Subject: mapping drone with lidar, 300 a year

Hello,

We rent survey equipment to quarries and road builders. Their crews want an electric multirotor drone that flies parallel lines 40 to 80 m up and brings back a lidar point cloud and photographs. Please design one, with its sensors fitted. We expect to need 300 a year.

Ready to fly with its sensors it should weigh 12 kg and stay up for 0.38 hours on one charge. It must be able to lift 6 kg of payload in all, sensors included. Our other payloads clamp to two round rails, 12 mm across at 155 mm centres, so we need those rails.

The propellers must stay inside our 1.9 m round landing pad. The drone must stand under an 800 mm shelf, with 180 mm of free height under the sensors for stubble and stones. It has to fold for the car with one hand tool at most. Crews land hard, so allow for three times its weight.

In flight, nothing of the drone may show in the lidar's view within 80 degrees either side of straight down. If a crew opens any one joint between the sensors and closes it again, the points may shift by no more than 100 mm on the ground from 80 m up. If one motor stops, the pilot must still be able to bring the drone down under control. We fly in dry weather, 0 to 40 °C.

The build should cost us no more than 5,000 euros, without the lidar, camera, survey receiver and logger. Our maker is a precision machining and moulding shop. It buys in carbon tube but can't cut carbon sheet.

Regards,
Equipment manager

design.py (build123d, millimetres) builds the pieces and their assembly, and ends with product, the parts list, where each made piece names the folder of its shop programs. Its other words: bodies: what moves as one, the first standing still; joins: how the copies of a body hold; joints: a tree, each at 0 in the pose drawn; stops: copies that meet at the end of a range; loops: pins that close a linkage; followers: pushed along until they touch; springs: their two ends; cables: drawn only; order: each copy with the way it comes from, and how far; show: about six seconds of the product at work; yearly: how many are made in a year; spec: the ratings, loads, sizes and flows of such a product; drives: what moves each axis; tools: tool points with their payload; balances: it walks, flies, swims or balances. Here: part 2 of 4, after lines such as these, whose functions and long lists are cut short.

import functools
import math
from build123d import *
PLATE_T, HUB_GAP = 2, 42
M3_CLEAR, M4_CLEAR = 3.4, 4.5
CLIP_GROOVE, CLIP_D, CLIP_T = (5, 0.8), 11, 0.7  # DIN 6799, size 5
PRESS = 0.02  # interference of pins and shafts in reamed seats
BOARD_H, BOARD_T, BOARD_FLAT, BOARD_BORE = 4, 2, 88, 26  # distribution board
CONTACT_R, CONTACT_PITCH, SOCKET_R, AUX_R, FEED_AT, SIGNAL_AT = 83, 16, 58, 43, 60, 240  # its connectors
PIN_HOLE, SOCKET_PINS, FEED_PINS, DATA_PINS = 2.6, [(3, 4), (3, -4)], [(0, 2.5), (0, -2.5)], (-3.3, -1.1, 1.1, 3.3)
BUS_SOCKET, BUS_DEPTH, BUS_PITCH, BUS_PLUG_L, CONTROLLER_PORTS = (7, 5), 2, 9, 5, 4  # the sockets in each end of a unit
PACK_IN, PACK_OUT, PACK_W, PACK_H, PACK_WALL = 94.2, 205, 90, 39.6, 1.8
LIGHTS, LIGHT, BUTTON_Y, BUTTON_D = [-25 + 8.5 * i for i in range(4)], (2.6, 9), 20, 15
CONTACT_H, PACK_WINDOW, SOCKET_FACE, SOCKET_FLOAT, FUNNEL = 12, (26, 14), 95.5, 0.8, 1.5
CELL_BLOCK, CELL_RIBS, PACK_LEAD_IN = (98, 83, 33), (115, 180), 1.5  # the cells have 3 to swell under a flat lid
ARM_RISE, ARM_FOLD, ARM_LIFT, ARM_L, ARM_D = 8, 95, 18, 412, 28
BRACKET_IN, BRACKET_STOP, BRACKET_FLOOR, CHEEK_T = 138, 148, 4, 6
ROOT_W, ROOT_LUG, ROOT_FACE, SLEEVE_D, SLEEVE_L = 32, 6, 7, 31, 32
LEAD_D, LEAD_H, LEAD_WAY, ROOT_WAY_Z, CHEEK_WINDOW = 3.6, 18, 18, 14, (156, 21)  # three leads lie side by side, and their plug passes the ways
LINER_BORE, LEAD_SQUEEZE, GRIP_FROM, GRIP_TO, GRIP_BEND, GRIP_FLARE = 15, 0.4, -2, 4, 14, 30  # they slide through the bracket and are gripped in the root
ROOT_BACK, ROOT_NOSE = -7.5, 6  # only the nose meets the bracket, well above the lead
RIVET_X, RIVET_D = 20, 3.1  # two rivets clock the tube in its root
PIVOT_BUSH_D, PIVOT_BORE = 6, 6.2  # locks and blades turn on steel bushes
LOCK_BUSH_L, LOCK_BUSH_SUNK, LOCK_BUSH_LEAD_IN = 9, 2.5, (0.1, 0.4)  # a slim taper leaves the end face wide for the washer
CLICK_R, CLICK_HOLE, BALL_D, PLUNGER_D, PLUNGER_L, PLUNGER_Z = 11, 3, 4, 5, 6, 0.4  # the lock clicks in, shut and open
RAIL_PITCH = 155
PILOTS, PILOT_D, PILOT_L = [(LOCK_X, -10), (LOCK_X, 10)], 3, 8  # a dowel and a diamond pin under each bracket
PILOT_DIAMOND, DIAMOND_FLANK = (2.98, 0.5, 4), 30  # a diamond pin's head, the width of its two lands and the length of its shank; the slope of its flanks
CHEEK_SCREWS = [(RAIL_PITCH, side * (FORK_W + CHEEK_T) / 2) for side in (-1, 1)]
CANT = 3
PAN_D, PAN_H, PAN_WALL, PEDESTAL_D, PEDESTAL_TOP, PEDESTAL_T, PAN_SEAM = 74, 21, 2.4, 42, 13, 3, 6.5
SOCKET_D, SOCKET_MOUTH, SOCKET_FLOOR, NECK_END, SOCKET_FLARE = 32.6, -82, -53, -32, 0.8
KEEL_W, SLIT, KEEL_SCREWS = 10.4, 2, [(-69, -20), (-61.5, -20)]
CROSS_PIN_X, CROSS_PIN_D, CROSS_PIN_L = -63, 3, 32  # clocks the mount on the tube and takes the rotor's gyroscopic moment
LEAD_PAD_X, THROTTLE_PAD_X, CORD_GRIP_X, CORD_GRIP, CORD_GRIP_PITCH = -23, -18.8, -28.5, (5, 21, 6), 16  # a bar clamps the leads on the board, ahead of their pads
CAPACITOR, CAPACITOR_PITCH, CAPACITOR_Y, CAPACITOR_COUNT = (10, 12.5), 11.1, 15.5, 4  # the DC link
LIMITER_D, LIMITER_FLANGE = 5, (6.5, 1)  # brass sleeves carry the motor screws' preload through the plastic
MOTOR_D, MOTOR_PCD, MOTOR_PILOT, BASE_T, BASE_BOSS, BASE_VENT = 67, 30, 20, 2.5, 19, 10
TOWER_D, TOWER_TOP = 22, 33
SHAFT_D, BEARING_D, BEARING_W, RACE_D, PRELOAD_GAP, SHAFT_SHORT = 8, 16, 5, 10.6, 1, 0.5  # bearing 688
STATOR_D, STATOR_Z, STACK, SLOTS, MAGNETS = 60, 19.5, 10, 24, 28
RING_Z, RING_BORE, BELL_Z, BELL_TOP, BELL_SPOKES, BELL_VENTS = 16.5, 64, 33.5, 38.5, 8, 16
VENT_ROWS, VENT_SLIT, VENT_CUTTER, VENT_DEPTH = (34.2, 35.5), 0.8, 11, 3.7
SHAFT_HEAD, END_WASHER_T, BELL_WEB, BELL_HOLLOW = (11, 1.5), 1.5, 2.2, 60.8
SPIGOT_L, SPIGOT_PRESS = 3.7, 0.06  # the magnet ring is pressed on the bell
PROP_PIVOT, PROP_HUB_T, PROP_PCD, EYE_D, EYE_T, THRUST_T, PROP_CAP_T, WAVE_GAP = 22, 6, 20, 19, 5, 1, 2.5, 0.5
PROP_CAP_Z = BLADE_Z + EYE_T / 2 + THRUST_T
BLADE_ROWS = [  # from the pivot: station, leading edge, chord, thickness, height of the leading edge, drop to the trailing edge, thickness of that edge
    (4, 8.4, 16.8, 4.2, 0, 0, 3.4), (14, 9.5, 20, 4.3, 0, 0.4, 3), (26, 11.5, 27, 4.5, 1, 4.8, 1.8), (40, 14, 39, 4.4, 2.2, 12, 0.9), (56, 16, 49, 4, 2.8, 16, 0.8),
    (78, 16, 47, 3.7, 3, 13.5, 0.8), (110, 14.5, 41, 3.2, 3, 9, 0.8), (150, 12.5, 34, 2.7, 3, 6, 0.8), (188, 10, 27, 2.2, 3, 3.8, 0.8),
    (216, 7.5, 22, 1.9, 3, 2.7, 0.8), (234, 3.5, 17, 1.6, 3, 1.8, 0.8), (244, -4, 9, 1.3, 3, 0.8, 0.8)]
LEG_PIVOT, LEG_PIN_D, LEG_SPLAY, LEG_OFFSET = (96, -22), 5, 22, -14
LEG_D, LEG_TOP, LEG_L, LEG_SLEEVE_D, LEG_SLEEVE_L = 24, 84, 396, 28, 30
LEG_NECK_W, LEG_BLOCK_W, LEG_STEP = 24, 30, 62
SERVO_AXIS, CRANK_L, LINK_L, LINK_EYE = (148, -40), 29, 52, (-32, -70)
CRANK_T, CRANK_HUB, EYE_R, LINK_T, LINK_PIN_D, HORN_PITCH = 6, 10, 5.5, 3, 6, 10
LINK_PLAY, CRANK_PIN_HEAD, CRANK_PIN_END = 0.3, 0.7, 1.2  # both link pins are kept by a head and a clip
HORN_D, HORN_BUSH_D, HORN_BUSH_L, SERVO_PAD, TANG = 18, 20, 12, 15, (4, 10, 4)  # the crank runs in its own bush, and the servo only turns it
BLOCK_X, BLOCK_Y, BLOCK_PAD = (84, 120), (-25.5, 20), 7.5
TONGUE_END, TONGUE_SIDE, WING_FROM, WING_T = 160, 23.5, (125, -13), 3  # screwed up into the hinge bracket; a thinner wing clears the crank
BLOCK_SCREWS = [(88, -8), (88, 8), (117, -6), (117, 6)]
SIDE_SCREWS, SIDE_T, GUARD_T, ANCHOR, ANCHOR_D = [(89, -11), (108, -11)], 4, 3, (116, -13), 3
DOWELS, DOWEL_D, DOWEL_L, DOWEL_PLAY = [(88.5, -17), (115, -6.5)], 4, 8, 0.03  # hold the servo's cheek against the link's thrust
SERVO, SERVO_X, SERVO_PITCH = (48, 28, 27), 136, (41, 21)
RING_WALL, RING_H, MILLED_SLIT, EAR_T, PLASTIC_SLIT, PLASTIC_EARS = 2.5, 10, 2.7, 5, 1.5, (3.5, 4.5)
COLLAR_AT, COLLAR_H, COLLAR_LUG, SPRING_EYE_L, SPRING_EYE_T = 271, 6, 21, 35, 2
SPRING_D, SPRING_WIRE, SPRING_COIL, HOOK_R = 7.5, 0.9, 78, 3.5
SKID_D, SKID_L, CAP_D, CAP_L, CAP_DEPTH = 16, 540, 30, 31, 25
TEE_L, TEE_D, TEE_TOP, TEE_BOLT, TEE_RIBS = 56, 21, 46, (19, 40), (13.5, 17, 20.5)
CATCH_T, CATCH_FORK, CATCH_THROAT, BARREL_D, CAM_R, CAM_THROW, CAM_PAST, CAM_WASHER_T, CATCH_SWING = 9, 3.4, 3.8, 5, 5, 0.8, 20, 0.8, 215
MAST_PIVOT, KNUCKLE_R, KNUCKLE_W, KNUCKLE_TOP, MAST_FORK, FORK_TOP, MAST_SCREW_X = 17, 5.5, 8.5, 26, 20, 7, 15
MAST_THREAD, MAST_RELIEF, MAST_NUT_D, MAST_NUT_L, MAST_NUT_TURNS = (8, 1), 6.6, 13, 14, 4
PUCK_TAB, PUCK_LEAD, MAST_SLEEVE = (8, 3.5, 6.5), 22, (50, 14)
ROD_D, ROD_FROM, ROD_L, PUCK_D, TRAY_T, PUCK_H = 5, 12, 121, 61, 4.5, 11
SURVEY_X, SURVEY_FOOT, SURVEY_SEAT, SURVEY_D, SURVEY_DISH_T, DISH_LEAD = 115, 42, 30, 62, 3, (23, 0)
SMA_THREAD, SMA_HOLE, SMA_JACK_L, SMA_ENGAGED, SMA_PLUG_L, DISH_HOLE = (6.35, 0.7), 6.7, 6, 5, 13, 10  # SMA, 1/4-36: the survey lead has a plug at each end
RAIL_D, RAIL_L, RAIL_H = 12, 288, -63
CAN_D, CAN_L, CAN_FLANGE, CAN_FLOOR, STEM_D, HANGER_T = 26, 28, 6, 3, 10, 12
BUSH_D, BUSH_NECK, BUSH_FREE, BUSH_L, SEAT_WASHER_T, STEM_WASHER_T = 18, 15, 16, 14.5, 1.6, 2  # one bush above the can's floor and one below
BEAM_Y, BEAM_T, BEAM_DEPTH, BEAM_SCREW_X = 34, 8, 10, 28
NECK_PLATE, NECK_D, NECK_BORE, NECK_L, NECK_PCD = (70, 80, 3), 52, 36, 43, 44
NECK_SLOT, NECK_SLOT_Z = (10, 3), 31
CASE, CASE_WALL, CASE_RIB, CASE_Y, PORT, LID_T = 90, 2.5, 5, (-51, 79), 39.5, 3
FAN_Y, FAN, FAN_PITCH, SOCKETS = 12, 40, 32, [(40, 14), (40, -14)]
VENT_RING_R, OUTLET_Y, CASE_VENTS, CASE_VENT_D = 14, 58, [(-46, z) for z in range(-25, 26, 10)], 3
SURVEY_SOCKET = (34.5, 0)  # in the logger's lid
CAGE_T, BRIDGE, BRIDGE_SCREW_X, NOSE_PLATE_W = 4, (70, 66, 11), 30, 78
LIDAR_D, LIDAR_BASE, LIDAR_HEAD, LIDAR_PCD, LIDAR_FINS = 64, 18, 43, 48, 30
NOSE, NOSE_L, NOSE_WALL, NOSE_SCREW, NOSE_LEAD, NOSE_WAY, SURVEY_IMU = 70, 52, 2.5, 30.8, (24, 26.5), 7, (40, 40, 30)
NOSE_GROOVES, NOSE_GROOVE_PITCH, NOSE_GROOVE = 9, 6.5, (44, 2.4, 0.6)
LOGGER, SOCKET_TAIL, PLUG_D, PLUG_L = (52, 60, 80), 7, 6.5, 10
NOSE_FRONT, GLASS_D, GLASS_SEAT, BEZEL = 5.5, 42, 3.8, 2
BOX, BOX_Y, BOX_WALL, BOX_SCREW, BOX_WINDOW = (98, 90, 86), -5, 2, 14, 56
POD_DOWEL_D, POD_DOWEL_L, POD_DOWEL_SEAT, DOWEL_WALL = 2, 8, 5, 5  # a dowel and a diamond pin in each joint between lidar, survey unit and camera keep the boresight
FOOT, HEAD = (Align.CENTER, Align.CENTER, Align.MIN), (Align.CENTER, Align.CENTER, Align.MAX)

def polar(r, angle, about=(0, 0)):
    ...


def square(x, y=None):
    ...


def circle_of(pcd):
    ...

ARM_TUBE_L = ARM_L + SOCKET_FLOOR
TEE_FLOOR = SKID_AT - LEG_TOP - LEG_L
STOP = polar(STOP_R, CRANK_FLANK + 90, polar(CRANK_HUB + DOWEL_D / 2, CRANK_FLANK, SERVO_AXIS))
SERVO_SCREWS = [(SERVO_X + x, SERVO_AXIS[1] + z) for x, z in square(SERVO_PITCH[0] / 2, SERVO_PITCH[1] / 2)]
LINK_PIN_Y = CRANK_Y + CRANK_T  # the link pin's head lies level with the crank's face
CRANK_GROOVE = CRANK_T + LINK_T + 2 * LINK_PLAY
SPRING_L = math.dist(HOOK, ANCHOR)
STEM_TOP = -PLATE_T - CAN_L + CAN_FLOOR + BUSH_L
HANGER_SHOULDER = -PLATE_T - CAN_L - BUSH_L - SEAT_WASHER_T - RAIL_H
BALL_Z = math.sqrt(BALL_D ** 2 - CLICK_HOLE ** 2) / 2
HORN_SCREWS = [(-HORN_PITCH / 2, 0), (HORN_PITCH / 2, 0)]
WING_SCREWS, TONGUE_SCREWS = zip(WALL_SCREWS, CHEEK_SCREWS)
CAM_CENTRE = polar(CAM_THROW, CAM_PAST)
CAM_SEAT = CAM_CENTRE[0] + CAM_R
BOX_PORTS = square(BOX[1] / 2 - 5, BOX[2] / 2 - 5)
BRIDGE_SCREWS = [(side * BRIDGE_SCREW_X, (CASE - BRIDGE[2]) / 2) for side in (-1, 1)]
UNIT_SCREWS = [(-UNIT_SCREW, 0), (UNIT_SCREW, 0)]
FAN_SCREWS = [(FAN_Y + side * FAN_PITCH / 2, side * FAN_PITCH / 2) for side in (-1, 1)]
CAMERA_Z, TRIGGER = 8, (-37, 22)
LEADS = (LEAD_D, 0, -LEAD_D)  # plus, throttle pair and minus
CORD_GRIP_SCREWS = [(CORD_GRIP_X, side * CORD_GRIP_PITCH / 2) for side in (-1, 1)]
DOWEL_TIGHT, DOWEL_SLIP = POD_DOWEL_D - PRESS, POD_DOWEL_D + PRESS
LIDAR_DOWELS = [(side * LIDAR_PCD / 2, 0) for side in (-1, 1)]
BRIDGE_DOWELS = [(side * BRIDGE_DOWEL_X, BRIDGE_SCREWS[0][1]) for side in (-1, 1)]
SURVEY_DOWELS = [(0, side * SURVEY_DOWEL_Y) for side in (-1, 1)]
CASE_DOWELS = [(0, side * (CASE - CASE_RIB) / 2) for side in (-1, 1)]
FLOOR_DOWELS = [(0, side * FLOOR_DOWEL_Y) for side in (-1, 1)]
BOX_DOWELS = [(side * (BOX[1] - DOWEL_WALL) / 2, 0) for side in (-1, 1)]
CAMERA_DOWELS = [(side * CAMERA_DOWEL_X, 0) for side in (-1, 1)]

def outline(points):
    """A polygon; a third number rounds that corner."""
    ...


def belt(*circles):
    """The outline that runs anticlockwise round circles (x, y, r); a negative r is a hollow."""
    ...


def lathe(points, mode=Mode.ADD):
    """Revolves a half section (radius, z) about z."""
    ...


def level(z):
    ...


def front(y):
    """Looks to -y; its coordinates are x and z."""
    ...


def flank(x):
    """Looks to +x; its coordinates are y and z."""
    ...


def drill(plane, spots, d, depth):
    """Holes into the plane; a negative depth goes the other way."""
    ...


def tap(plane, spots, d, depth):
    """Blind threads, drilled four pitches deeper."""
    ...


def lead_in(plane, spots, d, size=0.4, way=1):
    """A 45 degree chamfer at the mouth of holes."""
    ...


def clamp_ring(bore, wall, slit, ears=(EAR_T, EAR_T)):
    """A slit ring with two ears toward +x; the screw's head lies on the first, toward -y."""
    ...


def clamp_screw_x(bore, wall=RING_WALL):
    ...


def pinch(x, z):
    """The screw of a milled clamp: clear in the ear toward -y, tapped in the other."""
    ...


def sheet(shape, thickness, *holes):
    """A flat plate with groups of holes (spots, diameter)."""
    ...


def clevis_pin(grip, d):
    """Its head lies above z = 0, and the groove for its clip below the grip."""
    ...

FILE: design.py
def bell_section():
    r, spigot, end = MOTOR_D / 2, (RING_BORE + SPIGOT_PRESS) / 2, BELL_Z - SPIGOT_L
    return [(SHAFT_D / 2, TOWER_TOP), (RACE_D / 2 - 0.1, TOWER_TOP), (RACE_D / 2 - 0.1, BELL_Z), (14, BELL_Z), (14, BELL_TOP - BELL_WEB), (BELL_HOLLOW / 2, BELL_TOP - BELL_WEB), (BELL_HOLLOW / 2, end), (spigot - 0.3, end),
            (spigot, end + 0.4), (spigot, BELL_Z), (r, BELL_Z), (r, BELL_TOP - 1), (r - 1, BELL_TOP), (SHAFT_D / 2 + 0.3, BELL_TOP), (SHAFT_D / 2, BELL_TOP - 0.3)]


def make_motor_bell():
    with BuildPart() as bell:
        lathe(bell_section())
        with BuildSketch(level(BELL_TOP)):  # windows between the spokes
            with PolarLocations(0, BELL_SPOKES):
                add(belt((19, -2, 2.7), (25.5, -5, 2.7), (25.5, 5, 2.7), (19, 2, 2.7)))
        extrude(amount=-BELL_WEB, mode=Mode.SUBTRACT)
        with Locations(*[(0, 0, z) for z in VENT_ROWS]), PolarLocations((MOTOR_D + VENT_CUTTER) / 2 - VENT_DEPTH, BELL_VENTS):  # two rows of cooling slits round the rim
            Cylinder(VENT_CUTTER / 2, VENT_SLIT, align=FOOT, mode=Mode.SUBTRACT)
        drill(level(BELL_TOP), circle_of(PROP_PCD), 3, BELL_TOP - BELL_Z)
    return bell.part


def make_motor_shaft():
    r, head, end = SHAFT_D / 2, SHAFT_HEAD[0] / 2, PEDESTAL_TOP + SHAFT_SHORT
    with BuildPart() as shaft:
        lathe([(0, end), (r - 0.4, end), (r, end + 0.4), (r, TOWER_TOP + 0.1), (r + PRESS / 2, TOWER_TOP + 0.4), (r + PRESS / 2, BELL_TOP), (head, BELL_TOP),
               (head, BELL_TOP + SHAFT_HEAD[1] - 0.4), (head - 0.4, BELL_TOP + SHAFT_HEAD[1]), (0, BELL_TOP + SHAFT_HEAD[1])])
        tap(level(end), [(0, 0)], 4, -8)
    return shaft.part


def make_propeller_hub():
    height = PROP_CAP_Z - BELL_TOP
    with BuildPart() as hub:
        extrude(belt((PROP_PIVOT, 0, EYE_D / 2), (0, 0, 15), (-PROP_PIVOT, 0, EYE_D / 2), (0, 0, 15)), PROP_HUB_T)
        Cylinder(3.2, height, align=FOOT)
        tap(level(height), [(0, 0)], 3, 6.5)
        drill(level(0), [(0, 0)], SHAFT_HEAD[0] + 0.1, -SHAFT_HEAD[1] - 0.2)  # pilot on the shaft's head
        drill(level(PROP_HUB_T), [(-PROP_PIVOT, 0), (PROP_PIVOT, 0)], 4, PROP_HUB_T)
        drill(level(PROP_HUB_T), circle_of(PROP_PCD), 3.2, PROP_HUB_T)
        drill(level(PROP_HUB_T), circle_of(PROP_PCD), 6, PROP_HUB_T / 2)
    return hub.part


def make_propeller_cap():
    shape = belt((PROP_PIVOT, 0, 7.5), (0, 45, -40), (-PROP_PIVOT, 0, 7.5), (0, -45, -40))
    return sheet(shape, PROP_CAP_T, ([(-PROP_PIVOT, 0), (PROP_PIVOT, 0)], 4.2), ([(0, 0)], M3_CLEAR))


def camber_point(row, u):
    """The point of a row's camber line at u (0 to 1) of its chord."""
    x, nose, chord, _, high, drop, _ = row
    return Vector(x, nose - u * chord, high - u * drop + min(drop / 2, 0.04 * chord) * 4 * u * (1 - u))


def aerofoil(row):
    """One curve round the nose, and a blunt trailing edge."""
    _, _, _, thick, _, _, tail = row
    nose, middle, end = (camber_point(row, u) for u in (0, 0.5, 1))
    arch, swell, edge = 4 * middle - 2 * (nose + end), Vector(0, 0, 1.3 * (thick - 0.6 * tail) + tail / 4), Vector(0, 0, tail / 2)
    poles = [end + edge, nose + arch + swell, nose + (nose - end - 4 * arch) / 3, nose + arch - swell, end - edge]
    return Wire([Edge.make_bezier(*poles), Edge.make_line(poles[-1], poles[0])])


@functools.cache
def make_blade():
    """Turns anticlockwise, seen from above."""
    with BuildPart() as blade:
        add(Solid.make_loft([aerofoil(row) for row in BLADE_ROWS]))
        Cylinder(EYE_D / 2, EYE_T, rotation=(0, 0, 180))
        drill(level(EYE_T / 2), [(0, 0)], PIVOT_BORE, EYE_T)
    return blade.part


def make_reverse_blade():
    with BuildPart() as blade:
        add(make_blade())
        mirror(about=Plane.XZ, mode=Mode.REPLACE)
    return blade.part


# ---------------------------------------------------------------- legs


def make_retract_block():
    (x0, x1), (y0, y1), top = BLOCK_X, BLOCK_Y, -PLATE_T
    with BuildPart() as block:
        extrude(front(y1) * belt((x1 - 1, top - 1, 1), (x0 + 1, top - 1, 1), (x0 + 3, -18, 3), (*LEG_PIVOT, 7), (x1 - 3, -16, 3)), y1 - y0)
        extrude(front(y1) * outline([(x1 - 2, top), (x1 - 2, top - BLOCK_PAD), (TONGUE_END, top - BLOCK_PAD, 1), (TONGUE_END, top, 1)]), y1 - y0)
        extrude(front(TONGUE_SIDE) * outline([(x1 + 10, top), (x1 + 10, top - BLOCK_PAD), (TONGUE_END, top - BLOCK_PAD, 1), (TONGUE_END, top, 1)]), TONGUE_SIDE - y1)
        extrude(front(WING_FROM[1]) * outline([(WING_FROM[0], top - 16), (TONGUE_END + 1, top - 16), (TONGUE_END + 1, top - WING_T), (WING_FROM[0], top - WING_T, 7.2)]), WING_FROM[1] - y0, mode=Mode.SUBTRACT)
        with Locations((LEG_PIVOT[0], 0, top - BLOCK_PAD)):
            Box(80, LEG_NECK_W + 0.4, 40, align=HEAD, mode=Mode.SUBTRACT)
        drill(front(y0), DOWELS, DOWEL_D - PRESS, DOWEL_L - SIDE_T + 2)
        drill(front(y0), [LEG_PIVOT], LEG_PIN_D, y1 - y0)
        drill(front(y0), [ANCHOR], ANCHOR_D + 0.1, y1 - y0)
        drill(front(y0), SIDE_SCREWS, 3, y1 - y0)
        drill(level(top), BLOCK_SCREWS, 3, BLOCK_PAD)
        drill(level(top), PILOTS, PILOT_D + PRESS, BLOCK_PAD)
        for screws, thick in ((TONGUE_SCREWS, BLOCK_PAD), (WING_SCREWS, WING_T)):
            drill(level(top), screws, 3.2, thick)
            lead_in(level(top - thick), screws, 3.2, 1.8, -1)  # for ISO 10642 M3
    return block.part


def cheek_outline(*lower):
    (x0, x1), top = BLOCK_X, -PLATE_T - 1
    return outline([(x0, top, 1), (x0, -30, 4), *lower, (x1 + 1, -17, 3.2), (x1 - 1, top, 1)])


def make_guard_cheek():
    return sheet(cheek_outline((112, -30, 4), (146, -55, 6), (160, -36, 4), (163, -17, 2)), GUARD_T, (SIDE_SCREWS, M3_CLEAR))


def make_servo_cheek():
    centre = (SERVO_X, SERVO_AXIS[1])
    with BuildPart() as cheek:
        extrude(cheek_outline((100, -30, 3.2), (110, -56, 2), (162, -56, 2), (162, -17, 2)), SIDE_T)
        with BuildSketch(level(SIDE_T)):  # the servo's pad, which holds the crank's bush
            with Locations(centre):
                RectangleRounded(*SERVO[:2], 3)
            with Locations((STOP[0], centre[1])):
                RectangleRounded(16, SERVO[1] - 6, 4, mode=Mode.SUBTRACT)
        extrude(amount=SERVO_PAD - SIDE_T)
        drill(level(SERVO_PAD), [SERVO_AXIS], HORN_BUSH_D, SERVO_PAD)
        lead_in(level(SERVO_PAD), [SERVO_AXIS], HORN_BUSH_D)
        tap(level(SERVO_PAD), SERVO_SCREWS, 2.5, 9)
        for holes, size in ((SIDE_SCREWS, M3_CLEAR), (DOWELS, DOWEL_D + DOWEL_PLAY), ([STOP], DOWEL_D - PRESS)):
            drill(level(SIDE_T), holes, size, SIDE_T)
    return cheek.part


def make_crank_hub():
    """The crank is screwed to its face at z = 0; the servo's tang lies loose in the slot at its other end"""
    r, collar, shoulder = HORN_D / 2 - 0.025, HORN_BUSH_D / 2 - 0.2, HORN_BUSH_L + 0.6
    with BuildPart() as hub:
        lathe([(0, 0), (r - 0.4, 0), (r, 0.4), (r, shoulder), (collar, shoulder), (collar, shoulder + 2), (0, shoulder + 2)])
        with Locations((0, 0, shoulder + 2)):
            Box(TANG[0] + 0.3, HORN_BUSH_D, TANG[2], align=HEAD, mode=Mode.SUBTRACT)
        tap(level(0), HORN_SCREWS, 3, -6)
    return hub.part


def make_crank():
    with BuildPart() as crank:
        extrude(belt((0, 0, CRANK_HUB), (CRANK_L, 0, EYE_R)), CRANK_T)
        drill(level(CRANK_T), [(CRANK_L, 0)], LINK_PIN_D, CRANK_T)
        lead_in(level(CRANK_T), [(CRANK_L, 0)], LINK_PIN_D, CRANK_PIN_HEAD)
        drill(level(CRANK_T), HORN_SCREWS, 3.2, CRANK_T)
        lead_in(level(0), HORN_SCREWS, 3.2, 1.8, -1)  # for ISO 10642 M3
    return crank.part


def make_link():
    return sheet(belt((0, 0, EYE_R), (LINK_L, 0, EYE_R)), LINK_T, ([(0, 0), (LINK_L, 0)], LINK_PIN_D))


def make_link_pin():
    """Passes through the link and the whole width of the leg socket."""
    return clevis_pin(LEG_BLOCK_W / 2 - LINK_PIN_Y, LINK_PIN_D)


def make_crank_pin():
    """Pressed in from the crank's back, where its sunk head lies at z = 0; a clip keeps the link on."""
    r, seat, floor, far = LINK_PIN_D / 2 - 0.025, (LINK_PIN_D + PRESS) / 2, CLIP_GROOVE[0] / 2, CRANK_GROOVE + CLIP_GROOVE[1]
    end = far + CRANK_PIN_END
    with BuildPart() as pin:
        lathe([(0, 0), (seat + CRANK_PIN_HEAD - 0.2, 0), (seat + CRANK_PIN_HEAD - 0.2, 0.2), (seat, CRANK_PIN_HEAD), (seat, CRANK_T - 0.2), (r, CRANK_T),
               (r, CRANK_GROOVE), (floor, CRANK_GROOVE), (floor, far), (r, far), (r, end - 0.3), (r - 0.3, end), (0, end)])
    return pin.part


def make_leg_socket():
    """The origin is on the pivot, and the leg runs toward -z."""
    end = -LEG_TOP - LEG_SLEEVE_L
    with BuildPart() as socket:
        extrude(front(0) * belt((0, 0, 7), (*LINK_EYE, EYE_R), (LEG_OFFSET - 14.7, 0.3 - LEG_TOP, 0.3), (LEG_OFFSET + 14.7, 0.3 - LEG_TOP, 0.3), (-4, -69, 5), (-3.5, -50.5, -6)), LEG_BLOCK_W / 2, both=True)
        with Locations(*[(0, side * (LEG_NECK_W / 2 + 5), -LEG_STEP) for side in (-1, 1)]):
            Box(80, 10, 80, align=FOOT, mode=Mode.SUBTRACT)
        for side in (-1, 1):  # leads the eye into the fork
            revolve(outline([(6.6, side * LEG_NECK_W / 2), (7.1, side * LEG_NECK_W / 2), (7.1, side * (LEG_NECK_W / 2 - 0.5))]), Axis((0, 0, 0), (0, -1, 0)), 150, mode=Mode.SUBTRACT)
        with Locations((LEG_OFFSET, 0, -LEG_TOP)):
            Cylinder(LEG_SLEEVE_D / 2, LEG_SLEEVE_L, align=HEAD)
        drill(level(end), [(LEG_OFFSET, 0)], LEG_D + 0.05, -LEG_SLEEVE_L)
        lead_in(level(end), [(LEG_OFFSET, 0)], LEG_D + 0.05, 0.5, -1)
        extrude(front(0) * belt((LEG_OFFSET, end - 5, MILLED_SLIT / 2), (LEG_OFFSET, end + 20, MILLED_SLIT / 2)), 20, both=True, mode=Mode.SUBTRACT)
        drill(front(-LEG_NECK_W / 2), [(0, 0)], LEG_PIN_D + 0.03, LEG_NECK_W)
        lead_in(front(-LEG_NECK_W / 2), [(0, 0)], LEG_PIN_D + 0.03)
        drill(front(-LEG_BLOCK_W / 2), [LINK_EYE], LINK_PIN_D, LEG_BLOCK_W)
        lead_in(front(-LEG_BLOCK_W / 2), [LINK_EYE], LINK_PIN_D)
    return socket.part


def make_leg_clamp():
    with BuildPart() as clamp:
        extrude(clamp_ring(LEG_SLEEVE_D + 0.05, RING_WALL, MILLED_SLIT), RING_H)
        pinch(clamp_screw_x(LEG_SLEEVE_D), RING_H / 2)
    return clamp.part


def make_spring_collar():
    """The clamp's ears point to +x, the spring's lug to -x."""
    with BuildPart() as collar:
        extrude(clamp_ring(LEG_D + 0.05, RING_WALL, PLASTIC_SLIT, PLASTIC_EARS), COLLAR_H / 2, both=True)
        extrude(outline([(-LEG_D / 2 - 0.5, -SPRING_EYE_T / 2), (-COLLAR_LUG - 3, -SPRING_EYE_T / 2), (-COLLAR_LUG - 3, -5.6, 1), (-LEG_D / 2 - 0.5, -5.6)]), COLLAR_H / 2, both=True)
        drill(front(0), [(clamp_screw_x(LEG_D), 0)], 2.5, -5)
        drill(front(0), [(clamp_screw_x(LEG_D), 0)], 1.8, 6)
        drill(front(0), [(-COLLAR_LUG, 0)], 1.8, -6)
    return collar.part


def make_spring_eye():
    with BuildPart() as eye:
        extrude(belt((0, 0, 3.6), (0, SPRING_EYE_L, 5)), SPRING_EYE_T)
        extrude(belt((0, SPRING_EYE_L - 20, 2), (0, SPRING_EYE_L, 2.5)), SPRING_EYE_T, mode=Mode.SUBTRACT)
        drill(level(SPRING_EYE_T), [(0, 0)], 2.5, SPRING_EYE_T)
    return eye.part


def skid_bore(side):
    with BuildPart() as bore:
        with Locations(Rot(-90 * side, 0, 0)):
            Cone(SKID_D / 2 + 0.05, SKID_D / 2 + 0.32, TEE_L / 2, align=FOOT)
    return bore.part


def tee_bore():
    r = LEG_D / 2 + 0.03
    with BuildPart() as bore:
        lathe([(0, 3), (6, 3), (r - 1.2, TEE_FLOOR), (r, TEE_FLOOR), (r, TEE_TOP - 0.6), (r + 0.6, TEE_TOP), (0, TEE_TOP)])
    return bore.part


def tee_moulding():
    """The origin is on the skid's axis, and the leg runs toward +z."""
    r, (bolt_x, bolt_z) = LEG_D / 2 + RING_WALL, TEE_BOLT
    with BuildPart() as tee:
        ribs = [(r + out, z + up) for z in TEE_RIBS for out, up in ((0, -1), (0.8, -0.6), (0.8, 0.6), (0, 1))]
        lathe([(0, -1), (8, -1), (r, TEE_FLOOR), *ribs, (r, TEE_TOP), (0, TEE_TOP)])
        Cylinder(TEE_D / 2, TEE_L, rotation=(90, 0, 0))
        with BuildSketch(flank(r - 3)):  # ears of the clamp
            with Locations((0, bolt_z)):
                RectangleRounded(KEEL_W + 0.16, 10, 1)
        extrude(amount=bolt_x + 7.5 - r, taper=0.6)
        for bore in (tee_bore(), skid_bore(1), skid_bore(-1)):
            add(bore, mode=Mode.SUBTRACT)
        extrude(level(TEE_TOP - 24) * outline([(5, -SLIT / 2), (25, -SLIT / 2 - 0.25), (25, SLIT / 2 + 0.25), (5, SLIT / 2)]), 25, mode=Mode.SUBTRACT)
    return tee.part


def make_tee():
    with BuildPart() as tee:
        add(tee_moulding())
        drill(front(0), [TEE_BOLT], 3.2, -KEEL_W)
        drill(front(0), [TEE_BOLT], 4, KEEL_W)  # the screw is drawn home in an insert, and stands as the cam's stud
    return tee.part


def make_catch():
    """A cam lever on a barrel nut; +x is toward the tee's ear. Shut, it lies past centre on its flat; half a turn frees the screw by 1.5."""
    with BuildPart() as catch:
        extrude(belt((*CAM_CENTRE, CAM_R), (-8.5, -11, -8), (2.5, -21, 1.6), (8.6, -11.5, -5.3), (CAM_SEAT - 1, -4.5, 1)), CATCH_T / 2, both=True)
        with Locations((0, -CATCH_THROAT, 0)):  # the fork for the screw
            Box(20, 20, CATCH_FORK, align=(Align.CENTER, Align.MIN, Align.CENTER), mode=Mode.SUBTRACT)
        drill(level(CATCH_T / 2), [(0, 0)], BARREL_D, CATCH_T)
    return catch.part


def make_skid_cap():
    """The tube's end lies at z = 0, the tube toward -z."""
    r, bore, end = CAP_D / 2, SKID_D / 2 - 0.4, CAP_L - CAP_DEPTH
    with BuildPart() as cap:
        lathe([(0, 0), (bore, 0), (bore, 1 - CAP_DEPTH), (bore + 0.8, -CAP_DEPTH), (r - 3.5, -CAP_DEPTH), (r - 0.6, -18), (r - 0.5, -16), (r - 1.3, -15.5), (r - 1.3, -14.5), (r, -14), (r, -6),
               (r - 1.3, -5.5), (r - 1.3, -4.5), (r - 0.5, -4), (r - 0.8, 1), (r - 4.5, end, 2), (0, end)])
    return cap.part


# ---------------------------------------------------------------- masts


def make_mast_base():
    floor = MAST_PIVOT - KNUCKLE_R
    with BuildPart() as base:
        for length, height in ((48, 7), (38, floor)):
            extrude(outline([(*p, 3) for p in square(length / 2, 7)]), height)
        extrude(outline([(*p, 1) for p in square(MAST_FORK / 2, FORK_TOP)]), MAST_PIVOT + FORK_TOP)
        with Locations((0, 0, floor)):
            Box(KNUCKLE_W + 0.2, 20, 20, align=FOOT, mode=Mode.SUBTRACT)
        drill(flank(0), [(0, MAST_PIVOT)], 3.2, -MAST_FORK / 2)
        drill(flank(0), [(0, MAST_PIVOT)], 3, MAST_FORK / 2)
        tap(level(0), [(-MAST_SCREW_X, 0), (MAST_SCREW_X, 0)], 3, -7.5)
    return base.part


def make_mast_knuckle():
    """The square heel stops it upright, the flank when folded toward +y. Its stem is threaded M8 x 1 for the nut."""
    r, stem = KNUCKLE_R, MAST_THREAD[0] / 2
    with BuildPart() as knuckle:
        extrude(flank(0) * outline([(-r, -r), (r, -r, r), (r, r), (-r, r)]), KNUCKLE_W / 2, both=True)
        lathe([(0, r), (MAST_RELIEF / 2, r), (MAST_RELIEF / 2, r + 2), (stem, r + 2), (stem, KNUCKLE_TOP - 0.6), (stem - 0.6, KNUCKLE_TOP), (0, KNUCKLE_TOP)])
        drill(level(KNUCKLE_TOP), [(0, 0)], ROD_D + 0.1, KNUCKLE_TOP - ROD_FROM)
        drill(flank(KNUCKLE_W / 2), [(0, 0)], 3.2, KNUCKLE_W)
    return knuckle.part


def make_mast_nut():
    """Knurled; its face at z = 0 stands on both cheeks of the fork."""
    r, bore = MAST_NUT_D / 2, MAST_THREAD[0] / 2
    with BuildPart() as nut:
        lathe([(bore, 0), (r, 0), (r, MAST_NUT_L - 3), (r - 1.5, MAST_NUT_L), (bore, MAST_NUT_L)])
    return nut.part


def make_puck_tray():
    """The rod's end lies at z = 0."""
    r, bore = PUCK_D / 2, ROD_D / 2 + 0.05
    with BuildPart() as tray:
        lathe([(0, 0), (bore, 0), (bore + 0.07, -7), (4.2, -7), (4.5, 0), (r - 1.2, 0), (r - 0.1, 1), (r, TRAY_T), (r - 1.5, TRAY_T), (r - 1.6, 2), (0, 2)])
        with BuildSketch(level(2)):  # the tab points forward and keys the puck
            with Locations((0, 0.5 - r)):
                Rectangle(*PUCK_TAB[:2], align=(Align.CENTER, Align.MIN))
        extrude(amount=PUCK_TAB[2], taper=2)
        drill(level(2), [(0, -PUCK_LEAD)], 5, 2)
    return tray.part


def make_survey_foot():
    with BuildPart() as foot:
        lathe([(0, 0), (7, 0), (7, 4), (4.5, 7), (4.5, SURVEY_FOOT - 0.5), (4, SURVEY_FOOT), (0, SURVEY_FOOT)])
        drill(level(SURVEY_FOOT), [(0, 0)], ROD_D + 0.1, SURVEY_FOOT - SURVEY_SEAT)
        tap(level(0), [(0, 0)], 4, -8)
    return foot.part

def make_survey_dish():
    """The ground plane of the survey antenna; the rod's end lies at z = 0."""
    with BuildPart() as dish:
        lathe([(0, SURVEY_DISH_T), (SURVEY_D / 2 - 1, SURVEY_DISH_T), (SURVEY_D / 2, SURVEY_DISH_T - 1), (SURVEY_D / 2, 0), (4.5, 0), (4.5, -6.5), (4, -7), (0, -7)])
        drill(level(-7), [(0, 0)], ROD_D + 0.1, -7)
        drill(level(SURVEY_DISH_T), [DISH_LEAD], DISH_HOLE, SURVEY_DISH_T)
    return dish.part


# ---------------------------------------------------------------- dampers, rails and pod


def make_damper_can():
    ears = [(0, y) for _, y in CHEEK_SCREWS]
    with BuildPart() as can:
        extrude(belt((*ears[0], 4.5), (0, 0, CAN_D / 2 + 0.5), (*ears[1], 4.5), (0, 0, CAN_D / 2 + 0.5)), -CAN_FLANGE)
        Cylinder(CAN_D / 2, CAN_L, align=HEAD)
        drill(level(0), [(0, 0)], CAN_D - 4, CAN_L - CAN_FLOOR)
        lead_in(level(0), [(0, 0)], CAN_D - 4, 0.5)
        drill(level(0), [(0, 0)], BUSH_NECK, CAN_L)
        drill(level(0), ears, M3_CLEAR, CAN_FLANGE)
    return can.part


def make_hanger():
    """z runs along the rail, the stem toward +y."""
    shoulder, top = HANGER_SHOULDER, STEM_TOP - RAIL_H
    with BuildPart() as hanger:
        extrude(clamp_ring(RAIL_D + 0.05, 3, MILLED_SLIT), HANGER_T / 2, both=True)
        for side in (-1, 1):
            lead_in(level(side * HANGER_T / 2), [(0, 0)], RAIL_D + 0.05, way=side)
        with Locations((0, RAIL_D / 2 + 0.5, 0)):
            Box(HANGER_T, shoulder - RAIL_D / 2 - 0.5, HANGER_T, align=(Align.CENTER, Align.MIN, Align.CENTER))
        with Locations(front(shoulder)):
            Cylinder(STEM_D / 2, top - shoulder, align=HEAD)
        tap(front(top), [(0, 0)], 5, -10)
        pinch(clamp_screw_x(RAIL_D, 3), 0)
    return hanger.part


def make_cross_beam():
    """z runs along the rails, and +y is up."""
    with BuildPart() as beam:
        with BuildSketch():
            Rectangle(RAIL_PITCH, BEAM_DEPTH, align=(Align.CENTER, Align.MAX))
            with PolarLocations(RAIL_PITCH / 2, 2):
                Circle(RAIL_D / 2 + 1, mode=Mode.SUBTRACT)
                add(clamp_ring(RAIL_D + 0.05, 3, MILLED_SLIT))
        extrude(amount=BEAM_T / 2, both=True)
        for side in (-1, 1):
            lead_in(level(side * BEAM_T / 2), [(-RAIL_PITCH / 2, 0), (RAIL_PITCH / 2, 0)], RAIL_D + 0.05, way=side)
            pinch(side * (RAIL_PITCH / 2 + clamp_screw_x(RAIL_D, 3)), 0)
        drill(front(-BEAM_DEPTH), [(-BEAM_SCREW_X, 0), (BEAM_SCREW_X, 0)], 4, BEAM_DEPTH)
    return beam.part


def make_neck_plate():
    width, length, thick = NECK_PLATE
    return sheet(outline([(*p, 5) for p in square(width / 2, length / 2)]), thick, (square(BEAM_SCREW_X, BEAM_Y) + circle_of(NECK_PCD), M4_CLEAR), ([(0, 0)], 26))


def make_neck():
    with BuildPart() as neck:
        Cylinder(NECK_D / 2, NECK_L, align=FOOT)
        drill(level(NECK_L), [(0, 0)], NECK_BORE, NECK_L)
        chamfer(neck.edges().filter_by(GeomType.CIRCLE), 0.5)
        drill(level(NECK_L), circle_of(NECK_PCD), M4_CLEAR, NECK_L)
        with BuildSketch(front(0)):
            with Locations((0, NECK_SLOT_Z)):
                SlotOverall(*NECK_SLOT)
        extrude(amount=NECK_D / 2, both=True, mode=Mode.SUBTRACT)
    return neck.part


def extrusion(width, height, wall, ports, radius, rib=0, bead=0):
    """A box section with a screw port in each corner; with rib it has a thicker middle in roof and floor, with bead a narrow one in each side."""
    x, y = width / 2 - wall, height / 2 - wall
    px, py = ports[0][0] - 4, ports[0][1] - 4
    quarter = [(x, py, 1), (px, py, 3), (px, y, 1)] + ([(25, y, 1), (22, height / 2 - rib, 1)] if rib else [])
    quarter = ([(width / 2 - bead, 2.5, 1), (x, 4, 1)] if bead else []) + quarter
    half = quarter + [(-a, b, r) for a, b, r in quarter[::-1]]
    with BuildSketch(mode=Mode.PRIVATE) as section:
        RectangleRounded(width, height, radius)
        add(outline(half + [(-a, -b, r) for a, b, r in half]), mode=Mode.SUBTRACT)
        with Locations(*ports):
            Circle(1.25, mode=Mode.SUBTRACT)
    return section.sketch


def case_section():
    return extrusion(CASE, CASE, CASE_WALL, square(PORT), 6, CASE_RIB)


def box_section():
    return extrusion(BOX[1], BOX[2], BOX_WALL, BOX_PORTS, 2, bead=DOWEL_WALL)


def make_logger_case():
    y0, y1 = CASE_Y
    with BuildPart() as case:
        extrude(front(y1) * case_section(), y1 - y0)
        drill(front(y0), square(PORT), 3, 8)
        drill(front(y1), square(PORT), 3, -8)
        drill(level(CASE / 2), circle_of(NECK_PCD), 4, CASE_RIB)
        drill(front(y0), CASE_DOWELS, DOWEL_TIGHT, POD_DOWEL_SEAT)
        drill(level(-CASE / 2), [(x, y + BOX_Y) for x, y in FLOOR_DOWELS], DOWEL_TIGHT, -CASE_RIB)
        drill(level(-CASE / 2), [(x, y + BOX_Y) for x, y in square(BOX_SCREW)], 4, -CASE_RIB)
        drill(level(-CASE / 2), [(0, BOX_Y)], 12, -CASE_RIB)
        drill(flank(-CASE / 2), [polar(VENT_RING_R, 30 * i, (y, 0)) for y in (FAN_Y, OUTLET_Y) for i in range(12)], 5.5, -CASE_WALL)  # the fan's inlet, and an outlet
        for side in (-1, 1):
            drill(flank(side * CASE / 2), CASE_VENTS, CASE_VENT_D, side * CASE_WALL)
        drill(flank(-CASE / 2), FAN_SCREWS, M3_CLEAR, -CASE_WALL)
        drill(flank(CASE / 2), SOCKETS, 12.5, CASE_WALL)
    return case.part


def make_logger_lid():
    vents = [(x, z) for x in range(-24, 25, 8) for z in (-33, 33)]  # the fan's outlet
    return sheet(outline([(*p, 6) for p in square(CASE / 2)]), LID_T, (square(PORT) + UNIT_SCREWS, M3_CLEAR), (vents, 4), ([SURVEY_SOCKET], SMA_HOLE))


def make_lidar_plate():
    with BuildPart() as plate:
        add(sheet(outline([(*p, 6) for p in square(CASE / 2)]), CAGE_T, (square(PORT) + circle_of(LIDAR_PCD), M3_CLEAR), (BRIDGE_SCREWS, 3.2), ([(0, 0)], 16), ([NOSE_LEAD], NOSE_WAY)))
        lead_in(level(0), BRIDGE_SCREWS, 3.2, 1.8, -1)  # for ISO 10642 M3
        drill(level(CAGE_T), LIDAR_DOWELS, DOWEL_TIGHT, CAGE_T)
        drill(level(CAGE_T), CASE_DOWELS + BRIDGE_DOWELS, DOWEL_SLIP, CAGE_T)
    return plate.part


def make_bridge():
    width, length, thick = BRIDGE
    with BuildPart() as bridge:
        with BuildSketch():
            Rectangle(width, length)
            RectangleRounded(width - 24, length - 16, 8, mode=Mode.SUBTRACT)
        extrude(amount=thick / 2, both=True)
        for side in (-1, 1):
            tap(front(side * length / 2), [(x, 0) for x, _ in BRIDGE_SCREWS], 3, -side * 7.5)
            drill(front(side * length / 2), [(x, 0) for x, _ in BRIDGE_DOWELS], DOWEL_TIGHT, -side * POD_DOWEL_SEAT)
    return bridge.part


def make_nose_plate():
    w = NOSE_PLATE_W / 2
    shape = outline([(w, CASE / 2, 4), (-w, CASE / 2, 4), (-w, -NOSE / 2, 4), (w, -NOSE / 2, 4)])
    return sheet(shape, CAGE_T, (BRIDGE_SCREWS + square(NOSE_SCREW) + UNIT_SCREWS, M3_CLEAR), ([NOSE_LEAD], NOSE_WAY), (SURVEY_DOWELS, DOWEL_TIGHT), (BRIDGE_DOWELS, DOWEL_SLIP))


def make_nose_case():
    """The silver box over the survey inertial unit; its open back lies at z = 0."""
    with BuildPart() as case:
        extrude(outline([(*p, 3) for p in square(NOSE / 2)]), NOSE_L)
        extrude(outline([(*p, 13) for p in square(NOSE / 2 - NOSE_WALL)]), NOSE_L - NOSE_FRONT, mode=Mode.SUBTRACT)
        drill(level(NOSE_L), [(0, 0)], GLASS_D + 0.2, GLASS_SEAT)
        lead_in(level(NOSE_L), [(0, 0)], GLASS_D + 0.2, BEZEL)
        drill(level(NOSE_L), [(0, 0)], GLASS_D - 8, NOSE_FRONT)  # the unit's status light shows through
        tap(level(0), square(NOSE_SCREW), 3, -7.5)
        for start in (-NOSE / 2, NOSE / 2 - NOSE_GROOVE[2]):  # cooling grooves in both sides
            with BuildSketch(flank(start)):
                with Locations((0, NOSE_L / 2)), GridLocations(NOSE_GROOVE_PITCH, 0, NOSE_GROOVES, 1):
                    SlotOverall(*NOSE_GROOVE[:2], rotation=90)
            extrude(amount=NOSE_GROOVE[2], mode=Mode.SUBTRACT)
    return case.part


def make_camera_box():
    length, _, height = BOX
    with BuildPart() as box:
        extrude(flank(0) * box_section(), length / 2, both=True)
        for side in (-1, 1):
            drill(flank(side * length / 2), BOX_PORTS, 3, side * 8)
        drill(level(height / 2), square(BOX_SCREW), M4_CLEAR, BOX_WALL)
        drill(level(height / 2), [(0, 0)], 12, BOX_WALL)
        drill(level(height / 2), FLOOR_DOWELS, DOWEL_SLIP, BOX_WALL)
        drill(flank(-length / 2), BOX_DOWELS, DOWEL_TIGHT, -POD_DOWEL_SEAT)
        drill(level(-height / 2), [(0, 0)], BOX_WINDOW, -BOX_WALL)  # the camera looks down
    return box.part


def box_lid(*holes):
    return sheet(outline([(*p, 2) for p in square(BOX[1] / 2, BOX[2] / 2)]), LID_T, (BOX_PORTS, M3_CLEAR), *holes)


def make_camera_plate():
    return box_lid(([(x, CAMERA_Z) for x, _ in UNIT_SCREWS], M3_CLEAR), ([TRIGGER], SMA_HOLE), ([(x, CAMERA_Z) for x, _ in CAMERA_DOWELS], DOWEL_TIGHT), (BOX_DOWELS, DOWEL_SLIP))


def make_camera_lid():
    return box_lid()


# ---------------------------------------------------------------- bought parts

SCREW_HEADS = {"ISO4762": {2.5: (4.5, 2.5), 3: (5.5, 3), 4: (7, 4)}, "ISO7380": {3: (5.7, 1.65), 4: (7.6, 2.2), 5: (9.5, 2.75)}, "ISO10642": {3: (6.7, 1.86)}, "ISO7045": {3: (5.6, 2.4)}, "TAPPING": {2.2: (4.2, 1.8)}}


@functools.cache
def screw(name):
    kind, size = name.split()
    d, length = map(float, size.lstrip("M").split("x"))
    r, (across, high) = d / 2, SCREW_HEADS[kind][d]
    tip = [(0, -length), (0.2, -length), (r, 1.76 - length)] if kind == "TAPPING" else [(0, -length), (0.76 * r, -length), (r, 0.24 * r - length)]
    head = {"ISO4762": [(r, 0), (across / 2, 0), (across / 2, 0.9 * high), (0.45 * across, high), (0, high)], "ISO10642": [(r, -high), (across / 2, 0), (0, 0)]}.get(
        kind, [(r, 0), (across / 2, 0), (across / 2, 0.2 * high), (0.4 * across, 0.65 * high), (0.25 * across, high), (0, high)])
    with BuildPart() as part:
        lathe(tip + head)
        with BuildSketch(level(head[-1][1])):
            RegularPolygon(0.36 * d, 6)
        extrude(amount=-0.55 * high, mode=Mode.SUBTRACT)
    return part.part


def ring(bore, outside, length, start=0):
    """Tubes, washers, spacers, inserts and bearing rings."""
    with BuildPart() as part:
        lathe([(bore / 2, start), (outside / 2, start), (outside / 2, start + length), (bore / 2, start + length)])
    return part.part


def grommet(bore, hole, length):
    """Its lip lies above z = 0; it is 0.3 larger than its hole."""
    r = hole / 2 + 0.15
    return turned_unit([(bore / 2, -length), (r, -length), (r, 0), (r + 1, 0), (r + 1, 1), (bore / 2, 1)])


def hex_nut(d, flats, height=2.5):
    """Panel nuts, and spacers that are tapped through."""
    with BuildPart() as nut:
        with BuildSketch():
            RegularPolygon(flats / 2, 6, major_radius=False, rotation=30)
            Circle(d / 2, mode=Mode.SUBTRACT)
        extrude(amount=height)
    return nut.part


def dowel(d, length, edge=None):
    with BuildPart() as part:
        Cylinder(d / 2, length, align=FOOT)
        chamfer(part.edges().filter_by(GeomType.CIRCLE), edge or d / 10)
    return part.part


def diamond_pin(d, length, head, land, shank):
    """Its round shank stands on z = 0; the head is relieved toward +x and -x."""
    r, tip, edge = d / 2, head / 2, d / 10
    waist = land / 2 + tip * math.tan(math.radians(DIAMOND_FLANK))
    with BuildPart() as pin:
        lathe([(0, 0), (r - edge, 0), (r, edge), (r, shank), (tip, shank), (tip, length - 2 * edge), (tip - 2 * edge, length), (0, length)])
        for side in (-1, 1):
            relief = outline([(side * x, y) for x, y in ((land / 2, tip), (waist, 0), (land / 2, -tip), (r, -tip), (r, tip))])
            extrude(level(shank) * relief, length - shank, mode=Mode.SUBTRACT)
    return pin.part


def turned_unit(points):
    with BuildPart() as part:
        lathe(points)
    return part.part


def end_socket(size, x, side):
    """The mouth of a socket in the end of a boxed unit; it looks outward."""
    return Plane((x, side * size[1] / 2, size[2] / 2), (-side, 0, 0), (0, side, 0))


def cased_unit(size, radius=3, screws=(), dowels=(), ports=0):
    """A boxed electronic unit on z = 0, with tapped holes and dowel holes underneath and a row of keyed sockets in each end."""
    with BuildPart() as part:
        extrude(outline([(*p, radius) for p in square(size[0] / 2, size[1] / 2)]), size[2])
        chamfer(part.edges().group_by(Axis.Z)[-1], 1)
        if screws:
            drill(level(0), screws, 3, -8)
        if dowels:
            drill(level(0), dowels, DOWEL_SLIP, -POD_DOWEL_SEAT - 1)
        for side in (-1, 1):
            for i in range(ports):
                extrude(end_socket(size, BUS_PITCH * (i - (ports - 1) / 2), side) * keyed(*BUS_SOCKET), -BUS_DEPTH, mode=Mode.SUBTRACT)
    return part.part


def make_bus_plug():
    with BuildPart() as plug:
        Box(BUS_SOCKET[0] + 1, BUS_SOCKET[1] + 1, BUS_PLUG_L, align=FOOT)
        extrude(keyed(*BUS_SOCKET, PRESS), BUS_DEPTH, dir=(0, 0, -1))
    return plug.part


def make_clip():
    with BuildPart() as clip:
        add(ring(CLIP_GROOVE[0], CLIP_D, CLIP_T))
        extrude(outline([(0, -2.1), (6, -2.6), (6, 2.6), (0, 2.1)]), CLIP_T, mode=Mode.SUBTRACT)
    return clip.part


def make_lock_bush():
    r, top, (narrower, along) = (PIVOT_BUSH_D - PRESS) / 2, LOCK_BUSH_L, LOCK_BUSH_LEAD_IN
    return turned_unit([(2.1, 0), (r, 0), (r, top - along), (r - narrower, top), (2.1, top)])


def make_arm_grommet():
    """A liner with round mouths; its lip lies above z = 0."""
    r, bore, length = LEAD_WAY / 2 + 0.02, LINER_BORE / 2, BRACKET_STOP - BRACKET_IN
    return turned_unit([(bore, -length, 1.3), (r, -length), (r, 0), (r + 1, 0), (r + 1, 1), (bore, 1, 2)])


def make_root_bush():
    """z runs along the arm. Its slot squeezes the three leads, and opens toward the hinge in two arcs that they cannot bend past."""
    r, half, lip, bend = LEAD_WAY / 2 + 0.15, (LEAD_D - LEAD_SQUEEZE) / 2, ROOT_BACK - 1.5, GRIP_BEND - LEAD_D / 2
    knee = GRIP_FROM - bend * math.tan(math.radians(GRIP_FLARE / 2))
    wall = [(half, GRIP_TO), (half, knee, bend), polar(6, GRIP_FLARE - 90, (half, knee))]
    with BuildPart() as bush:
        lathe([(0, lip), (r + 0.85, lip, 0.5), (r + 0.85, ROOT_BACK), (r, ROOT_BACK), (r, -0.5), (r - 1, 0), (r - 1, GRIP_TO), (0, GRIP_TO)])
        extrude(flank(0) * outline(wall + [(-y, *rest) for y, *rest in wall[::-1]]), len(LEADS) * LEAD_D / 2, both=True, mode=Mode.SUBTRACT)
    return bush.part


def make_cord_grip():
    """Its feet stand on z = 0, and its bridge squeezes the leads."""
    with BuildPart() as grip:
        extrude(outline([(*p, 1) for p in square(CORD_GRIP[0] / 2, CORD_GRIP[1] / 2)]), CORD_GRIP[2])
        Box(CORD_GRIP[0], len(LEADS) * LEAD_D, LEAD_D - LEAD_SQUEEZE, align=FOOT, mode=Mode.SUBTRACT)
        drill(level(0), [(0, y) for _, y in CORD_GRIP_SCREWS], 1.8, -CORD_GRIP[2])
    return grip.part


def make_capacitor():
    d, height = CAPACITOR
    with BuildPart() as capacitor:
        Box(d + 0.3, d + 0.3, 2, align=FOOT)
        lathe([(0, 0), (d / 2, 0), (d / 2, height, 0.5), (0, height)])
    return capacitor.part


def make_motor_sleeve():
    """Its flange lies below z = 0."""
    r, (across, thick) = LIMITER_D / 2, LIMITER_FLANGE
    return turned_unit([(1.6, -thick), (across / 2, -thick), (across / 2, 0), (r, 0), (r, PEDESTAL_T - 0.15), (r - 0.15, PEDESTAL_T), (1.6, PEDESTAL_T)])


def make_coax_socket():
    """Its flange stands on z = 0."""
    r = SMA_THREAD[0] / 2
    return turned_unit([(0, -SOCKET_TAIL), (r, -SOCKET_TAIL), (r, 0), (4.5, 0), (4.5, 2), (r, 2), (r, PLUG_L), (0, PLUG_L)])


def make_coax_plug():
    """The socket's end lies at z = 0, inside its nut."""
    with BuildPart() as plug:
        with Locations((0, 0, -SMA_ENGAGED)):
            add(hex_nut(SMA_THREAD[0], 8, SMA_ENGAGED + 2))
        lathe([(0, 0), (3.5, 0), (3.5, 2), (2.2, 2), (2.2, SMA_PLUG_L - SMA_ENGAGED), (0, SMA_PLUG_L - SMA_ENGAGED)])
    return plug.part


def make_survey_antenna():
    with BuildPart() as antenna:
        lathe([(0, 0), (29.5, 0), (28, 3), (28, 14), (0, 14)])
        with Locations(DISH_LEAD):
            Cylinder(SMA_THREAD[0] / 2, SMA_JACK_L, align=HEAD)
    return antenna.part


def make_arm_tube(hand):
    """The motor's end lies at z = 0. The rivets' holes are twisted against the cross pin's, which sets the rotor's cant; hand is 1 or -1."""
    with BuildPart() as tube:
        add(ring(ARM_D - 2, ARM_D, ARM_TUBE_L))
        drill(front(-ARM_D), [(0, SOCKET_FLOOR - CROSS_PIN_X)], CROSS_PIN_D, 2 * ARM_D)
        drill(Plane(Rot(0, 0, hand * CANT) * front(-ARM_D).location), [(0, ARM_TUBE_L - RIVET_X)], RIVET_D, 2 * ARM_D)
    return tube.part


def make_rivet():
    """As set, with its head on z = 0."""
    r, grip = RIVET_D / 2, (SLEEVE_D - ARM_D) / 2 + 1.2
    return turned_unit([(0.8, 0.9), (2, 0.8), (3, 0), (r, 0), (r, -grip), (2.2, -grip - 0.4), (2.2, -grip - 1.2), (1.4, -grip - 2), (0.8, -grip - 2)])


def make_plunger():
    r, bore = PLUNGER_D / 2, BALL_D / 2 + 0.05
    return turned_unit([(bore - 0.2, 0), (r, 0), (r, PLUNGER_L - 0.4), (r - 0.4, PLUNGER_L), (0, PLUNGER_L), (0, BALL_Z + BALL_D / 2 + 1 - PLUNGER_Z), (bore, BALL_Z + BALL_D / 2 + 1 - PLUNGER_Z), (bore, 0.5)])


def make_barrel_nut():
    with BuildPart() as nut:
        add(dowel(BARREL_D - 0.05, CATCH_T, 0.3))
        drill(flank(BARREL_D / 2), [(0, CATCH_T / 2)], 3, BARREL_D)
    return nut.part


def make_damper_bush():
    """At its free length, with its neck below z = 0. Eight of them give 60 N/mm: the pod rings at 24 Hz, between the lidar's 10 turns a second and the rotors' 52."""
    r, neck, bore = BUSH_D / 2, BUSH_NECK / 2, STEM_D / 2
    return turned_unit([(bore, 0.1 - CAN_FLOOR / 2), (neck, 0.1 - CAN_FLOOR / 2), (neck, 0), (r, 0), (r, BUSH_L - 4), (r - 1, BUSH_FREE), (bore, BUSH_FREE)])


def make_puck():
    r = PUCK_D / 2
    with BuildPart() as puck:
        lathe([(0, 0), (r - 1.7, 0), (r - 1.7, TRAY_T - 2), (r - 0.3, TRAY_T - 2), (r - 1.5, 7.5, 2), (16, PUCK_H + 1.5, 20), (0, PUCK_H + 1.5)])
        with Locations((0, -r, 0)):
            Box(PUCK_TAB[0] + 0.2, 2 * PUCK_TAB[1] + 1.2, PUCK_TAB[2] + 0.2, align=FOOT, mode=Mode.SUBTRACT)
    return puck.part


def make_mast_sleeve():
    """Shrunk over the rod and the lead in front of it."""
    with BuildPart() as sleeve:
        for wall, mode in ((0.6, Mode.ADD), (0.02, Mode.SUBTRACT)):
            extrude(belt((0, 0, ROD_D / 2 + wall), (0, -3.8, 1.3 + wall)), MAST_SLEEVE[1], mode=mode)
    return sleeve.part


def make_cells():
    """Six pouch cells in a stack, with their protection board. Their socket floats in the case's window, and its funnels find the blades."""
    face = flank(SOCKET_FACE) * Pos(0, CONTACT_H - PACK_WALL)
    with BuildPart() as cells:
        with Locations((PACK_IN + 4, 0, 0)):
            Box(*CELL_BLOCK, align=(Align.MIN, Align.CENTER, Align.MIN))
        fillet(cells.edges().filter_by(Axis.X), 2)
        with Locations(face):
            Box(*(size - 2 * SOCKET_FLOAT for size in PACK_WINDOW), 4, align=FOOT)
        for side in (-1, 1):
            mouth = Plane(face * Pos(side * CONTACT_PITCH / 2, 0))
            extrude(mouth * outline(square(0.5 + FUNNEL, 4.1 + FUNNEL)), FUNNEL, taper=45, mode=Mode.SUBTRACT)
            extrude(mouth * outline(square(0.5, 4.1)), 11, mode=Mode.SUBTRACT)
    return cells.part


def make_gauge():
    """Four lights and the power button on their board; x = 0 is the middle of the battery's face."""
    with BuildPart() as gauge:
        with BuildSketch():
            with Locations(*[(y, 0) for y in LIGHTS]):
                RectangleRounded(LIGHT[0] - 0.3, LIGHT[1] - 0.3, 0.9)
            with Locations((BUTTON_Y, 0)):
                Circle(BUTTON_D / 2 - 0.2)
        extrude(amount=3)
        with Locations((BUTTON_Y, 0, 3)):
            add(ring(BUTTON_D - 5, BUTTON_D - 3.4, 0.6, -0.6), mode=Mode.SUBTRACT)
        extrude(outline(square(32, 10)), 1)
    return gauge.part


def make_contact():
    """Two pointed blades, and between them four sprung pins for the packs' switch line and data bus."""
    height, tip = CONTACT_H - BOARD_H - BOARD_T, 22
    with BuildPart() as contact:
        with Locations((-1, 0, 0)):
            Box(12, CONTACT_PITCH + 12, 12, align=FOOT)
        for side in (-1, 1):
            root = Plane(flank(5) * Pos(side * CONTACT_PITCH / 2, height))
            extrude(root * outline(square(0.5, 4)), tip - 7)
            loft([root.offset(tip - 7) * outline(square(0.5, 4)), root.offset(tip - 5) * outline(square(0.15, 2.8))])
        with Locations(flank(5)), Locations(*[(y, height) for y in DATA_PINS]):
            Cylinder(0.6, SOCKET_FACE - CONTACT_R - 5, align=FOOT)
    return contact.part


def keyed(width, depth, grow=0):
    """A connector's section; its chamfered corner keys the plug."""
    w, d = width / 2 + grow, depth / 2 + grow
    return outline([(-w, -d), (w, -d), (w, d - depth / 4), (w - depth / 4, d), (-w, d)])


def upright_socket(width, depth):
    with BuildPart() as socket:
        Box(width + 2, depth + 2, 8, align=FOOT)
        extrude(level(2) * keyed(width, depth), 6, mode=Mode.SUBTRACT)
    return socket.part


def upright_plug(width, depth):
    """It stands in its socket, which stands on z = 0."""
    with BuildPart() as plug:
        extrude(level(2) * keyed(width, depth, PRESS), 6)
        with Locations((0, 0, 8)):
            Box(width + 1, depth + 1, 10, align=FOOT)
    return plug.part


def make_arm_socket():
    with BuildPart() as socket:
        Box(16, 16, 9, align=FOOT)
        extrude(flank(0) * Pos(0, 4.5) * keyed(14, 7), 8, mode=Mode.SUBTRACT)
    return socket.part


def make_arm_plug():
    with BuildPart() as plug:
        extrude(flank(0) * Pos(0, 4.5) * keyed(14, 7, PRESS), 8)
        with Locations((8, 0, 0.5)):
            Box(9, 15, 8, align=(Align.MIN, Align.CENTER, Align.MIN))
    return plug.part


def make_stator():
    with BuildPart() as stator:
        add(ring(TOWER_D + 0.04, 38, STACK, STATOR_Z))
        with Locations((0, 0, STATOR_Z + STACK / 2)):
            with PolarLocations(23.6, SLOTS):  # coils
                Box(9.6, 4.4, STACK + 4.6)
            with PolarLocations(STATOR_D / 2 - 1, SLOTS):  # pole shoes
                Box(1.7, 6.2, STACK)
    return stator.part


def make_magnet_ring():
    with BuildPart() as rotor:
        add(ring(RING_BORE, MOTOR_D, BELL_Z - RING_Z, RING_Z))
        with Locations((0, 0, STATOR_Z)), PolarLocations(RING_BORE / 2 - 0.7, MAGNETS):
            Box(1.8, 5.6, STACK, align=FOOT)
    return rotor.part


def make_servo():
    """z = 0 is its face; the case lies above."""
    axis = (SERVO_AXIS[0] - SERVO_X, 0)
    with BuildPart() as servo:
        add(cased_unit(SERVO))
        drill(level(0), square(SERVO_PITCH[0] / 2, SERVO_PITCH[1] / 2), 2.7, -SERVO[2])
        drill(level(0), [axis], 6.05, -6)
    return servo.part


def make_servo_horn():
    with BuildPart() as horn:
        lathe([(0, 6), (3, 6), (3, -0.1), (TANG[1] / 2 + 1, -0.1), (TANG[1] / 2 + 1, -0.7), (0, -0.7)])
        with Locations((0, 0, -0.4)):
            Box(*TANG, align=HEAD)
    return horn.part


def make_leg_spring():
    """From the hook in the spring eye (z = 0) to the loop of its wire leader round the anchor pin."""
    r, wire, loop = SPRING_D / 2, SPRING_WIRE / 2, ANCHOR_D / 2 + SPRING_WIRE / 2 + 0.5
    hook = math.sqrt((HOOK_R - wire) ** 2 - (SPRING_EYE_T / 2) ** 2) - 0.05
    start, centre = hook + HOOK_R - 0.2, SPRING_L - 0.5
    coils = [(r - 0.4 * (i % 2), start + 2 + 1.3 * i) for i in range(round(SPRING_COIL / 1.3) + 1)]
    end = coils[-1][1]
    with BuildPart() as spring:
        lathe([(0, start), (0.7, start), *coils, (0.5, end + 4), (0.5, end + 9), (1.2, end + 9), (1.2, end + 14), (0.4, end + 14), (0.4, centre - loop), (0, centre - loop)])
        with Locations((0, 0, hook)):
            Torus(HOOK_R, wire, rotation=(0, 90, 0))
            with Locations((0, HOOK_R, 0)):  # the hook's mouth
                Box(2, 3, 3.6, mode=Mode.SUBTRACT)
        with Locations((0, 0, centre)):
            Torus(loop, wire, rotation=(90, 0, 0))
    return spring.part
